We need a heat sink for three-phase solid state relays. Our buyers are panel builders who switch heaters and small motors at 400 V. They want one sink that takes the relay, sits on the upright, earthed back plate of a closed cabinet and copes with 40 °C air. The relay loses 1.5 W per ampere. At 30 A summed over the phases (45 W) its baseplate must stay at or below 80 °C, with the installer's 80 mm fan giving 3 m/s. At 10 A summed it should manage without a fan.

It has to fit these things. The relay's baseplate is 105 x 74 mm, with four M4 screws on 96 x 48, done up to 1.1 N m, and it wants a seat flat within 0.1 mm. Some makes run a few millimetres longer. Some buyers will fit a narrow power module in the middle instead, 93 x 20 mm, with two M5 screws 80 apart. The fan's frame is 80 x 80, with M4 screws on a 71.5 square that reach 8 mm into the sink. It mustn't foul the panel or the relay. Four M4 screws with 9 mm washers hold the sink to the back plate. They go in from the front with a 6 mm driver, relay already on, into holes that may be half a millimetre out. The sink must be earthed through its mounting, with somewhere to put a ring lug. People lean on the terminals with a screwdriver, say 100 N.

Keep the bare sink within 120 mm tall, 110 wide and 90 deep, and under 550 g. We'd sell about 20,000 a year, and it's a cheap product. We're a machining shop that buys in its stock. I'll pay for one tool if it earns its keep, but there's nobody to spare for assembly work.

## Design

## What 45 W and 40 °C leave to work with

The baseplate may rise 40 K above the air, so with the fan the whole path from baseplate to air may have 40 / 45 = 0.89 K/W. Without it, 10 A gives 15 W, which allows 2.7 K/W. A thin film of grease under the relay takes about 0.1 K/W of either.

The other cases are mechanical:

- 100 N on the relay's edge, towards the panel.
- Relay screws at 1.1 N m, which pull about 1.1 / (0.2 x 0.004) = 1,375 N each.
- A fan frame that must fit between the panel and a relay that overhangs the end.

## Getting heat from a front seat to air and panel

The relay faces the front and the sink is screwed down at the back, so something must carry heat and load between the two.

| Layout | At the brief's limits | Verdict |
|---|---|---|
| Plate with deep fins pointing at the panel | 90 deep and 110 wide: gaps about 9.6 wide and 84 deep, nearly 9:1 | Plenty of surface, but long, weak die tongues, and it still needs feet |
| Solid core with side fins | Filling the core adds 21.5 x 69.8 x 105 mm, or 425 g | About 920 g; too heavy |
| Separate fins pressed into a base | Any size | Assembly labour, and a joint in every heat path |
| Hollow core with side fins, one piece | 105 x 99 x 80.5 mm | Chosen |

The hollow core has two 4 mm walls with a 21.5 x 69.8 mm passage between them. The passage is a chimney when the length stands upright, and it adds about 182 mm of cooled edge to the section.

The length is 105 mm, to seat the whole relay. Using all 120 mm would give more surface, but the weight would rise to about 565 g.

## Where the fan goes, and what it fixes

A fan on the side would blow against a core wall and leave the far fins and the passage without air. On the end, it feeds both banks of fins and the passage together.

The fan then sets three sizes:

- **Height.** An 80 mm frame under an overhanging relay needs more than 80 mm. At 80.5 mm, with the fan centred at 40.25, there is 0.25 mm at the panel and 0.25 mm at the relay.
- **Top plate width.** The screws sit 35.75 mm from the middle. An 80 mm plate leaves 2.25 mm of metal outside each M4 thread.
- **Top plate thickness.** The upper screw axes lie at 76.0 mm. A 5.7 mm plate reaches 1.2 mm below them and wraps about 250° of the thread. A 5 mm plate would reach only 0.5 mm below and wrap about 210°.

Closed screw holes along the profile would each need a thin mandrel in the die. Open, round-bottomed channels 2.5 mm wide avoid that. They are 0.4 mm a side smaller than the 3.3 mm tapping drill, so the drill sets the thread's position and the extrusion's scatter cleans up. The base is only 3.5 mm thick, so each lower channel runs in a raised band 8 mm wide with its top 7 mm above the panel, which leaves 2 mm of metal on each side of the thread.

The threads are 10 mm deep in 14 mm holes, at one end only. The relay pattern is symmetric, so the installer can turn the sink to put the fan at the bottom, blowing upward.

## Fins and the temperature sum

There are five fins a side at 11.3 mm pitch. Each stands 19.25 mm out from the core and tapers from 1.9 to 1.5 mm, with a round tip. The gaps between them are about twice as deep as wide, which an ordinary die holds well. The tips stop 6 mm inside the edge of the top plate, so a vise can grip the plates and never touch a fin. Above the top fin there is about 11.9 mm for the relay drill and tap to run through.

About 870 mm of the section's edge meets air: 870 x 105 mm = 0.091 m². With the fan, taking 20 W/m²K:

- Air film: 45 / (20 x 0.091) = 25 K.
- Grease: 45 x 0.1 = 4.5 K.
- Core walls, shedding heat along their height: 45 x 0.070 / (3 x 200 x 0.00084) = 6 K.

That makes about 36 K, plus a degree or two as the air warms, so the baseplate runs near 77 °C. In still air, at 6 W/m²K, 15 W gives 27.5 + 1.5 + 2 = 31 K, or about 71 °C. Both are estimates until measured.

With the fan stopped at 45 W the sink would pass 120 °C, so it has a place for a thermal cut-out. One M3 thread goes through a core wall at mid-length, 68.9 mm above the panel, in the gap over the top fin. The flat there is about 11 mm high and takes a cut-out in a TO-220 case, about 10.5 mm wide and held by one screw. It sits 5.9 mm below the top plate, where the wall is only 45 x 0.0059 / (200 x 0.00084) = 1.6 K cooler. Such a cut-out is too small to switch the load, so it goes in the coil circuit of a contactor that does.

## Seat and its threads

Four M4 holes on 96 x 48 and two M5 holes 80 apart go right through the top plate. The M4 holes pass outside the core walls and the M5 holes open into the passage, so chips fall clear. Chamfers of 0.5 mm keep the threads from raising a rim under the relay. They leave 5.2 mm of thread, 1.3 diameters for M4. At 1,375 N over roughly 50 mm² of thread in shear, the stress is under 30 MPa.

For the 100 N push, the relay's edge is 22.25 mm outside the core wall. If only 22 mm of the plate's length carries it, the stress is 100 x 22.25 / (22 x 5.7² / 6) = 19 MPa. If the same 22 mm of the 3.5 mm base flange took the whole of that moment, it would see 100 x 22.25 / (22 x 3.5² / 6) = 50 MPa, against a proof stress of about 170 MPa.

## Reaching the panel screws with the relay on

The driver must pass the top plate, whose edge is 40 mm from the middle. With the screws at 45 mm, a 6 mm driver clears it by 2 mm. A 9 mm washer then reaches 49.5 mm, which gives the 99 mm base.

Closed holes would fit, but slots open at the edge let the cutter enter from outside and give more room outward. They are 5.5 mm wide and 9 mm long, centred 8 mm from each end. An M4 screw has 0.75 mm either way along the sink, and the washer clears the side of the raised band by 0.75 mm. The slots run sideways when the sink is mounted, so its weight cannot pull it out of them if the screws loosen.

The metal stays bare. Toothed washers bite into the flange and bond it to the back plate, and an earth lug fits under any of the four screws. Anodising would radiate better in still air, but it would insulate this joint.

## Material and process

| Piece | Material | Process | What it asks of the shape |
|---|---|---|---|
| Heat sink, 1 off | Aluminium 6063-T6 | Extruded to our own section, sawn, milled and tapped in four set-ups, tumbled, seat belt-sanded | Symmetric section with one void; 0.4 mm corners; walls of 1.5 mm or more |

At 20,000 a year this is about 10 tonnes of finished metal, enough to carry its own die. Milling from solid would start with a 2.26 kg block and cut away nearly four fifths of it. Die casting needs draft on the fins, and common casting alloys conduct about half as well.

The bar is ordered with about 1 mm of stock on the seat, so that bow and scatter clean up in one facing pass. Tumbling comes before sanding, so the seat is finished last.

## Bought parts and order of fitting

Only the bar is bought in. We assemble nothing: we gauge the threads and the seat, then pack. The installer greases the seat, tightens the relay crosswise, fits the fan and its thermal cut-out if needed, screws the base to the panel and connects earth before the load.

## Check against the brief

| Target | Verdict |
|---|---|
| 120 x 110 x 90 mm | Met: 105 x 99 x 80.5 |
| Under 550 g | Met: 1,756 mm² x 105 mm x 2.70 g/cm³, less holes and slots, is about 494 g |
| 80 °C at 45 W with fan | To be tested; estimated 77 °C |
| 10 A without fan | To be tested; estimated 71 °C |
| Relay and module patterns | Met |
| Seat flat within 0.1 mm | Toleranced; to be gauged |
| Fan screws 8 mm deep | Met: 10 mm of full thread |
| Fan clear of panel and relay | To be tested with real fans; 0.25 mm each side for a centred frame of exactly 80 mm |
| Panel holes 0.5 mm out | Met along the sink, with 0.75 mm of play; across it, a washer 0.5 mm in just touches the 0.4 mm radius at the foot of the raised band, which lifts its rim about 0.03 mm; open until the band's outer side comes in by 0.2 mm |
| Driver access with relay on | Met: 2 mm at nominal, 1.5 mm with a hole 0.5 mm in |
| 100 N at the terminals | Met: 19 MPa in the top plate, at most about 50 MPa in the base flange |
| Earth through the mounting | Not shown yet: bare metal and toothed washers make the path; resistance to be tested |
| No assembly | Met: one piece |
| Cheap | Not costed; bar, die and the four set-ups must be priced before the die is ordered |

Weak spots:

- **Fan clearance.** An oversize frame, or one shifted on its screws, would touch. Before release, the largest frame and its play must be taken from the fan makers' drawings and the height raised to suit. Each 1 mm, with the top plate and raised bands 0.5 mm thicker to match, adds about 15 g; the first keeps the sink within 90 mm and 550 g.
- **The narrow module.** It has about a quarter of the relay's contact area, so its grease film is worth about 0.4 K/W. At 45 W that film takes 18 K and puts the module's baseplate near 90 °C, so it should be held to roughly 35 W with the fan until tested. The buyer has yet to say what the module loses; for more than 35 W the sink needs more cooled surface.
- **The fan is essential at full load.** In still air the sink handles only about 20 W. If the fan stops at 45 W, the air film alone takes 45 / (6 x 0.091) = 82 K, which puts the sink above 120 °C, hot enough to burn a hand or make the relay fail closed. The M3 thread in the core wall takes a thermal cut-out against this, which the installer fits and wires to disconnect the load through a contactor. Its trip point must be found by test before release for use with a fan.

design.py (build123d, millimetres) builds the pieces and their assembly, and ends with product, the parts list, where each made piece names the folder of its shop programs. Its other words: order: each copy with the way it comes from, and how far; stands: false if it is held, hung or bolted down; mounted: what a wall, door or bench holds; part_of: the larger machine; carries: the load of its use; yearly: how many are made in a year; spec: the ratings, loads, sizes and flows of such a product; tools: tool points with their payload; tolerances: datums, sizes and fits that matter, by piece.

FILE: design.py
"""Extruded aluminium heat sink for a three-phase solid state relay."""
from build123d import *

LENGTH, TOP_W = 105, 80
HEIGHT, TOP_T = 80.5, 5.7
BASE_W, BASE_T = 99, 3.5  # flat underside
CORE_W, WALL_T, FLOOR_T = 29.5, 4, 5
CORNER_R = 0.4

FIN_COUNT, FIN_PITCH, FIRST_FIN_Z = 5, 11.3, 16.8
FIN_SPAN, FIN_ROOT_T, FIN_TIP_T = 68, 1.9, 1.5

PITCH = {3: 0.5, 4: 0.7, 5: 0.8}  # ISO metric coarse
HOLE_CHAMFER = 0.5

# Three-phase relay: four M4 on 96 x 48
RELAY_M, RELAY_X, RELAY_Y = 4, 96, 48
# Power module, 20 wide: two M5, 80 apart
MODULE_M, MODULE_X = 5, 80
# 80 mm fan: four M4 on a square of 71.5, drilled and tapped into one end of the screw channels
FAN_M, FAN_SQUARE, FAN_Z = 4, 71.5, HEIGHT / 2
FAN_THREAD_DEPTH, FAN_DRILL_DEPTH = 10, 14  # full thread, and the core with room for the tap's lead
FAN_CHAMFER = 0.2
RIBS_W, RIBS_H = 8, 7
CHANNEL_W = 2.5  # 0.4 a side under the M4 core, for the scatter of the extrusion
# Thermal cut-out in a TO-220 case: one M3 in the core wall, midway between the top fin and the top plate
CUTOUT_M, CUTOUT_Z = 3, 68.9

# Back plate: open slots for four M4 screws with toothed washers, which bond the bare base to it;
# an earth wire's ring lug lies on the flange under one of them
SLOT_W, SLOT_L, SLOT_FROM_END = 5.5, 9, 8
SLOT_X = LENGTH / 2 - SLOT_FROM_END

TOP_HOLES = {
    RELAY_M: [(i * RELAY_X / 2, j * RELAY_Y / 2) for i, j in ((-1, -1), (-1, 1), (1, 1), (1, -1))],
    MODULE_M: [(i * MODULE_X / 2, 0) for i in (-1, 1)],
}


def core_diameter(thread):
    return thread - PITCH[thread]


def profile(seat_stock=0):
    """The extruded section, with any machining stock on the relay seat."""
    standing = (Align.CENTER, Align.MIN)
    fin_tip = (FIN_SPAN - FIN_TIP_T) / 2
    fin = [(CORE_W / 2, -FIN_ROOT_T / 2), (fin_tip, -FIN_TIP_T / 2),
           (fin_tip, FIN_TIP_T / 2), (CORE_W / 2, FIN_ROOT_T / 2)]
    with BuildSketch() as section:
        # Base, top plate and hollow core
        Rectangle(BASE_W, BASE_T, align=standing)
        Rectangle(CORE_W, HEIGHT, align=standing)
        with Locations((0, HEIGHT - TOP_T)):
            Rectangle(TOP_W, TOP_T + seat_stock, align=standing)
        # Pairs of tapered fins with round tips
        with Locations([(0, FIRST_FIN_Z + i * FIN_PITCH) for i in range(FIN_COUNT)]):
            Polygon(*fin, *[(-y, -z) for y, z in fin])
            with GridLocations(2 * fin_tip, 0, 2, 1):
                Circle(FIN_TIP_T / 2)
        # Air passage
        with Locations((0, FLOOR_T)):
            Rectangle(CORE_W - 2 * WALL_T, HEIGHT - TOP_T - FLOOR_T, align=standing, mode=Mode.SUBTRACT)
        # Round-bottomed screw channels: between two ribs on the base, and under the edges of the top plate
        with GridLocations(FAN_SQUARE, 0, 2, 1):
            Rectangle(RIBS_W, RIBS_H, align=standing)
            with Locations((0, FAN_Z)):
                SlotCenterToCenter(FAN_SQUARE, CHANNEL_W, rotation=90, mode=Mode.SUBTRACT)
        # The die rounds every corner
        tips = section.edges().filter_by(GeomType.CIRCLE).filter_by(lambda e: e.radius < FIN_ROOT_T / 2)
        fillet([v for v in section.vertices() if v not in tips.vertices()], CORNER_R)
    return section.face()


def make_heat_sink():
    section = profile()
    with BuildPart() as sink:
        with BuildSketch(Plane.YZ):
            add(section)
        extrude(amount=LENGTH / 2, both=True)
        # Mounting slots
        with BuildSketch(), GridLocations(2 * SLOT_X, BASE_W, 2, 2):
            SlotOverall(2 * SLOT_L, SLOT_W, rotation=90)
        extrude(amount=BASE_T, mode=Mode.SUBTRACT)
        # Relay and module threads, right through the top plate
        for thread, places in TOP_HOLES.items():
            with Locations([(x, y, HEIGHT) for x, y in places]):
                CounterSinkHole(thread / 2, thread / 2 + HOLE_CHAMFER, TOP_T, counter_sink_angle=90)
        # Fan threads
        fan_end = Plane((-LENGTH / 2, 0, FAN_Z), x_dir=(0, 1, 0), z_dir=(-1, 0, 0))
        with Locations(fan_end), GridLocations(FAN_SQUARE, FAN_SQUARE, 2, 2):
            Hole(core_diameter(FAN_M) / 2, FAN_DRILL_DEPTH)
            CounterSinkHole(FAN_M / 2, FAN_M / 2 + FAN_CHAMFER, FAN_THREAD_DEPTH, counter_sink_angle=90)
        # Cut-out thread, through one core wall into the passage
        core_side = Plane((0, CORE_W / 2, CUTOUT_Z), x_dir=(1, 0, 0), z_dir=(0, 1, 0))
        with Locations(core_side):
            CounterSinkHole(CUTOUT_M / 2, CUTOUT_M / 2 + HOLE_CHAMFER, WALL_T, counter_sink_angle=90)
    return sink.part


if __name__ == "__main__":
    heat_sink = make_heat_sink()
    assembly = Compound(children=[
        Location((0, 0, 0)) * heat_sink,  # Heat sink-1
    ])

product = {
    "name": "Heat sink for a three-phase solid state relay",
    "yearly": 20000,
    "part_of": "control cabinet",
    # Bare metal; the seat is milled flat, then belt-sanded lengthwise
    "pieces": {"Heat sink": {"folder": "heat_sink", "material": "aluminium 6063-T6", "finish": "brushed aluminium"}},
    "order": [{"put": ["Heat sink-1"]}],
    "stands": False, "mounted": ["Heat sink-1"],  # screwed to an upright back plate, its length running up
    "carries": [{"on": ["Heat sink-1"], "newtons": 100}],  # a screwdriver on the relay's terminals
    "tolerances": {"Heat sink": {
        "general": "ISO 2768-mK",
        "datums": [[0, 0, HEIGHT], [-LENGTH / 2, 0, FLOOR_T / 2], [0, -TOP_W / 2, HEIGHT - TOP_T / 2]],
        "features": [{"at": [0, 0, HEIGHT], "place": 0.05, "ra": 1.6}],  # seat flat within 0.1
    }},
    "spec": {
        "size": [LENGTH, BASE_W, HEIGHT],
        "grams": 450,
        "mates": [
            ["Heat sink-1", "sink 20", [0, 0, HEIGHT], [0, 0, 1]],
            ["Heat sink-1", f"holes {RELAY_X} x {RELAY_Y}"],
            ["Heat sink-1", f"holes {FAN_SQUARE}"],
            ["Heat sink-1", f"M{RELAY_M}"],
            ["Heat sink-1", f"M{MODULE_M}"],
            ["Heat sink-1", f"M{CUTOUT_M}"],
            ["Heat sink-1", "cabinet panel", [0, 0, 0], [0, 0, -1]],
        ],
        "swap": {"pull": [0, 0, 1], "grip": "Heat sink-1", "release": "panel screws", "live": False, "tools": True},
        # A baseplate at 80 C in air of 40 C allows 45 W with the installer's fan (3 m/s), about 20 W in still air
        # The sink is not live. Such sinks are rated by the relay's summed current: 3 x 10 A at 1.5 W an ampere
        "volts": 400, "amps": 30, "hz": 50, "watts_lost": 45, "cooling": "AF",
    },
}
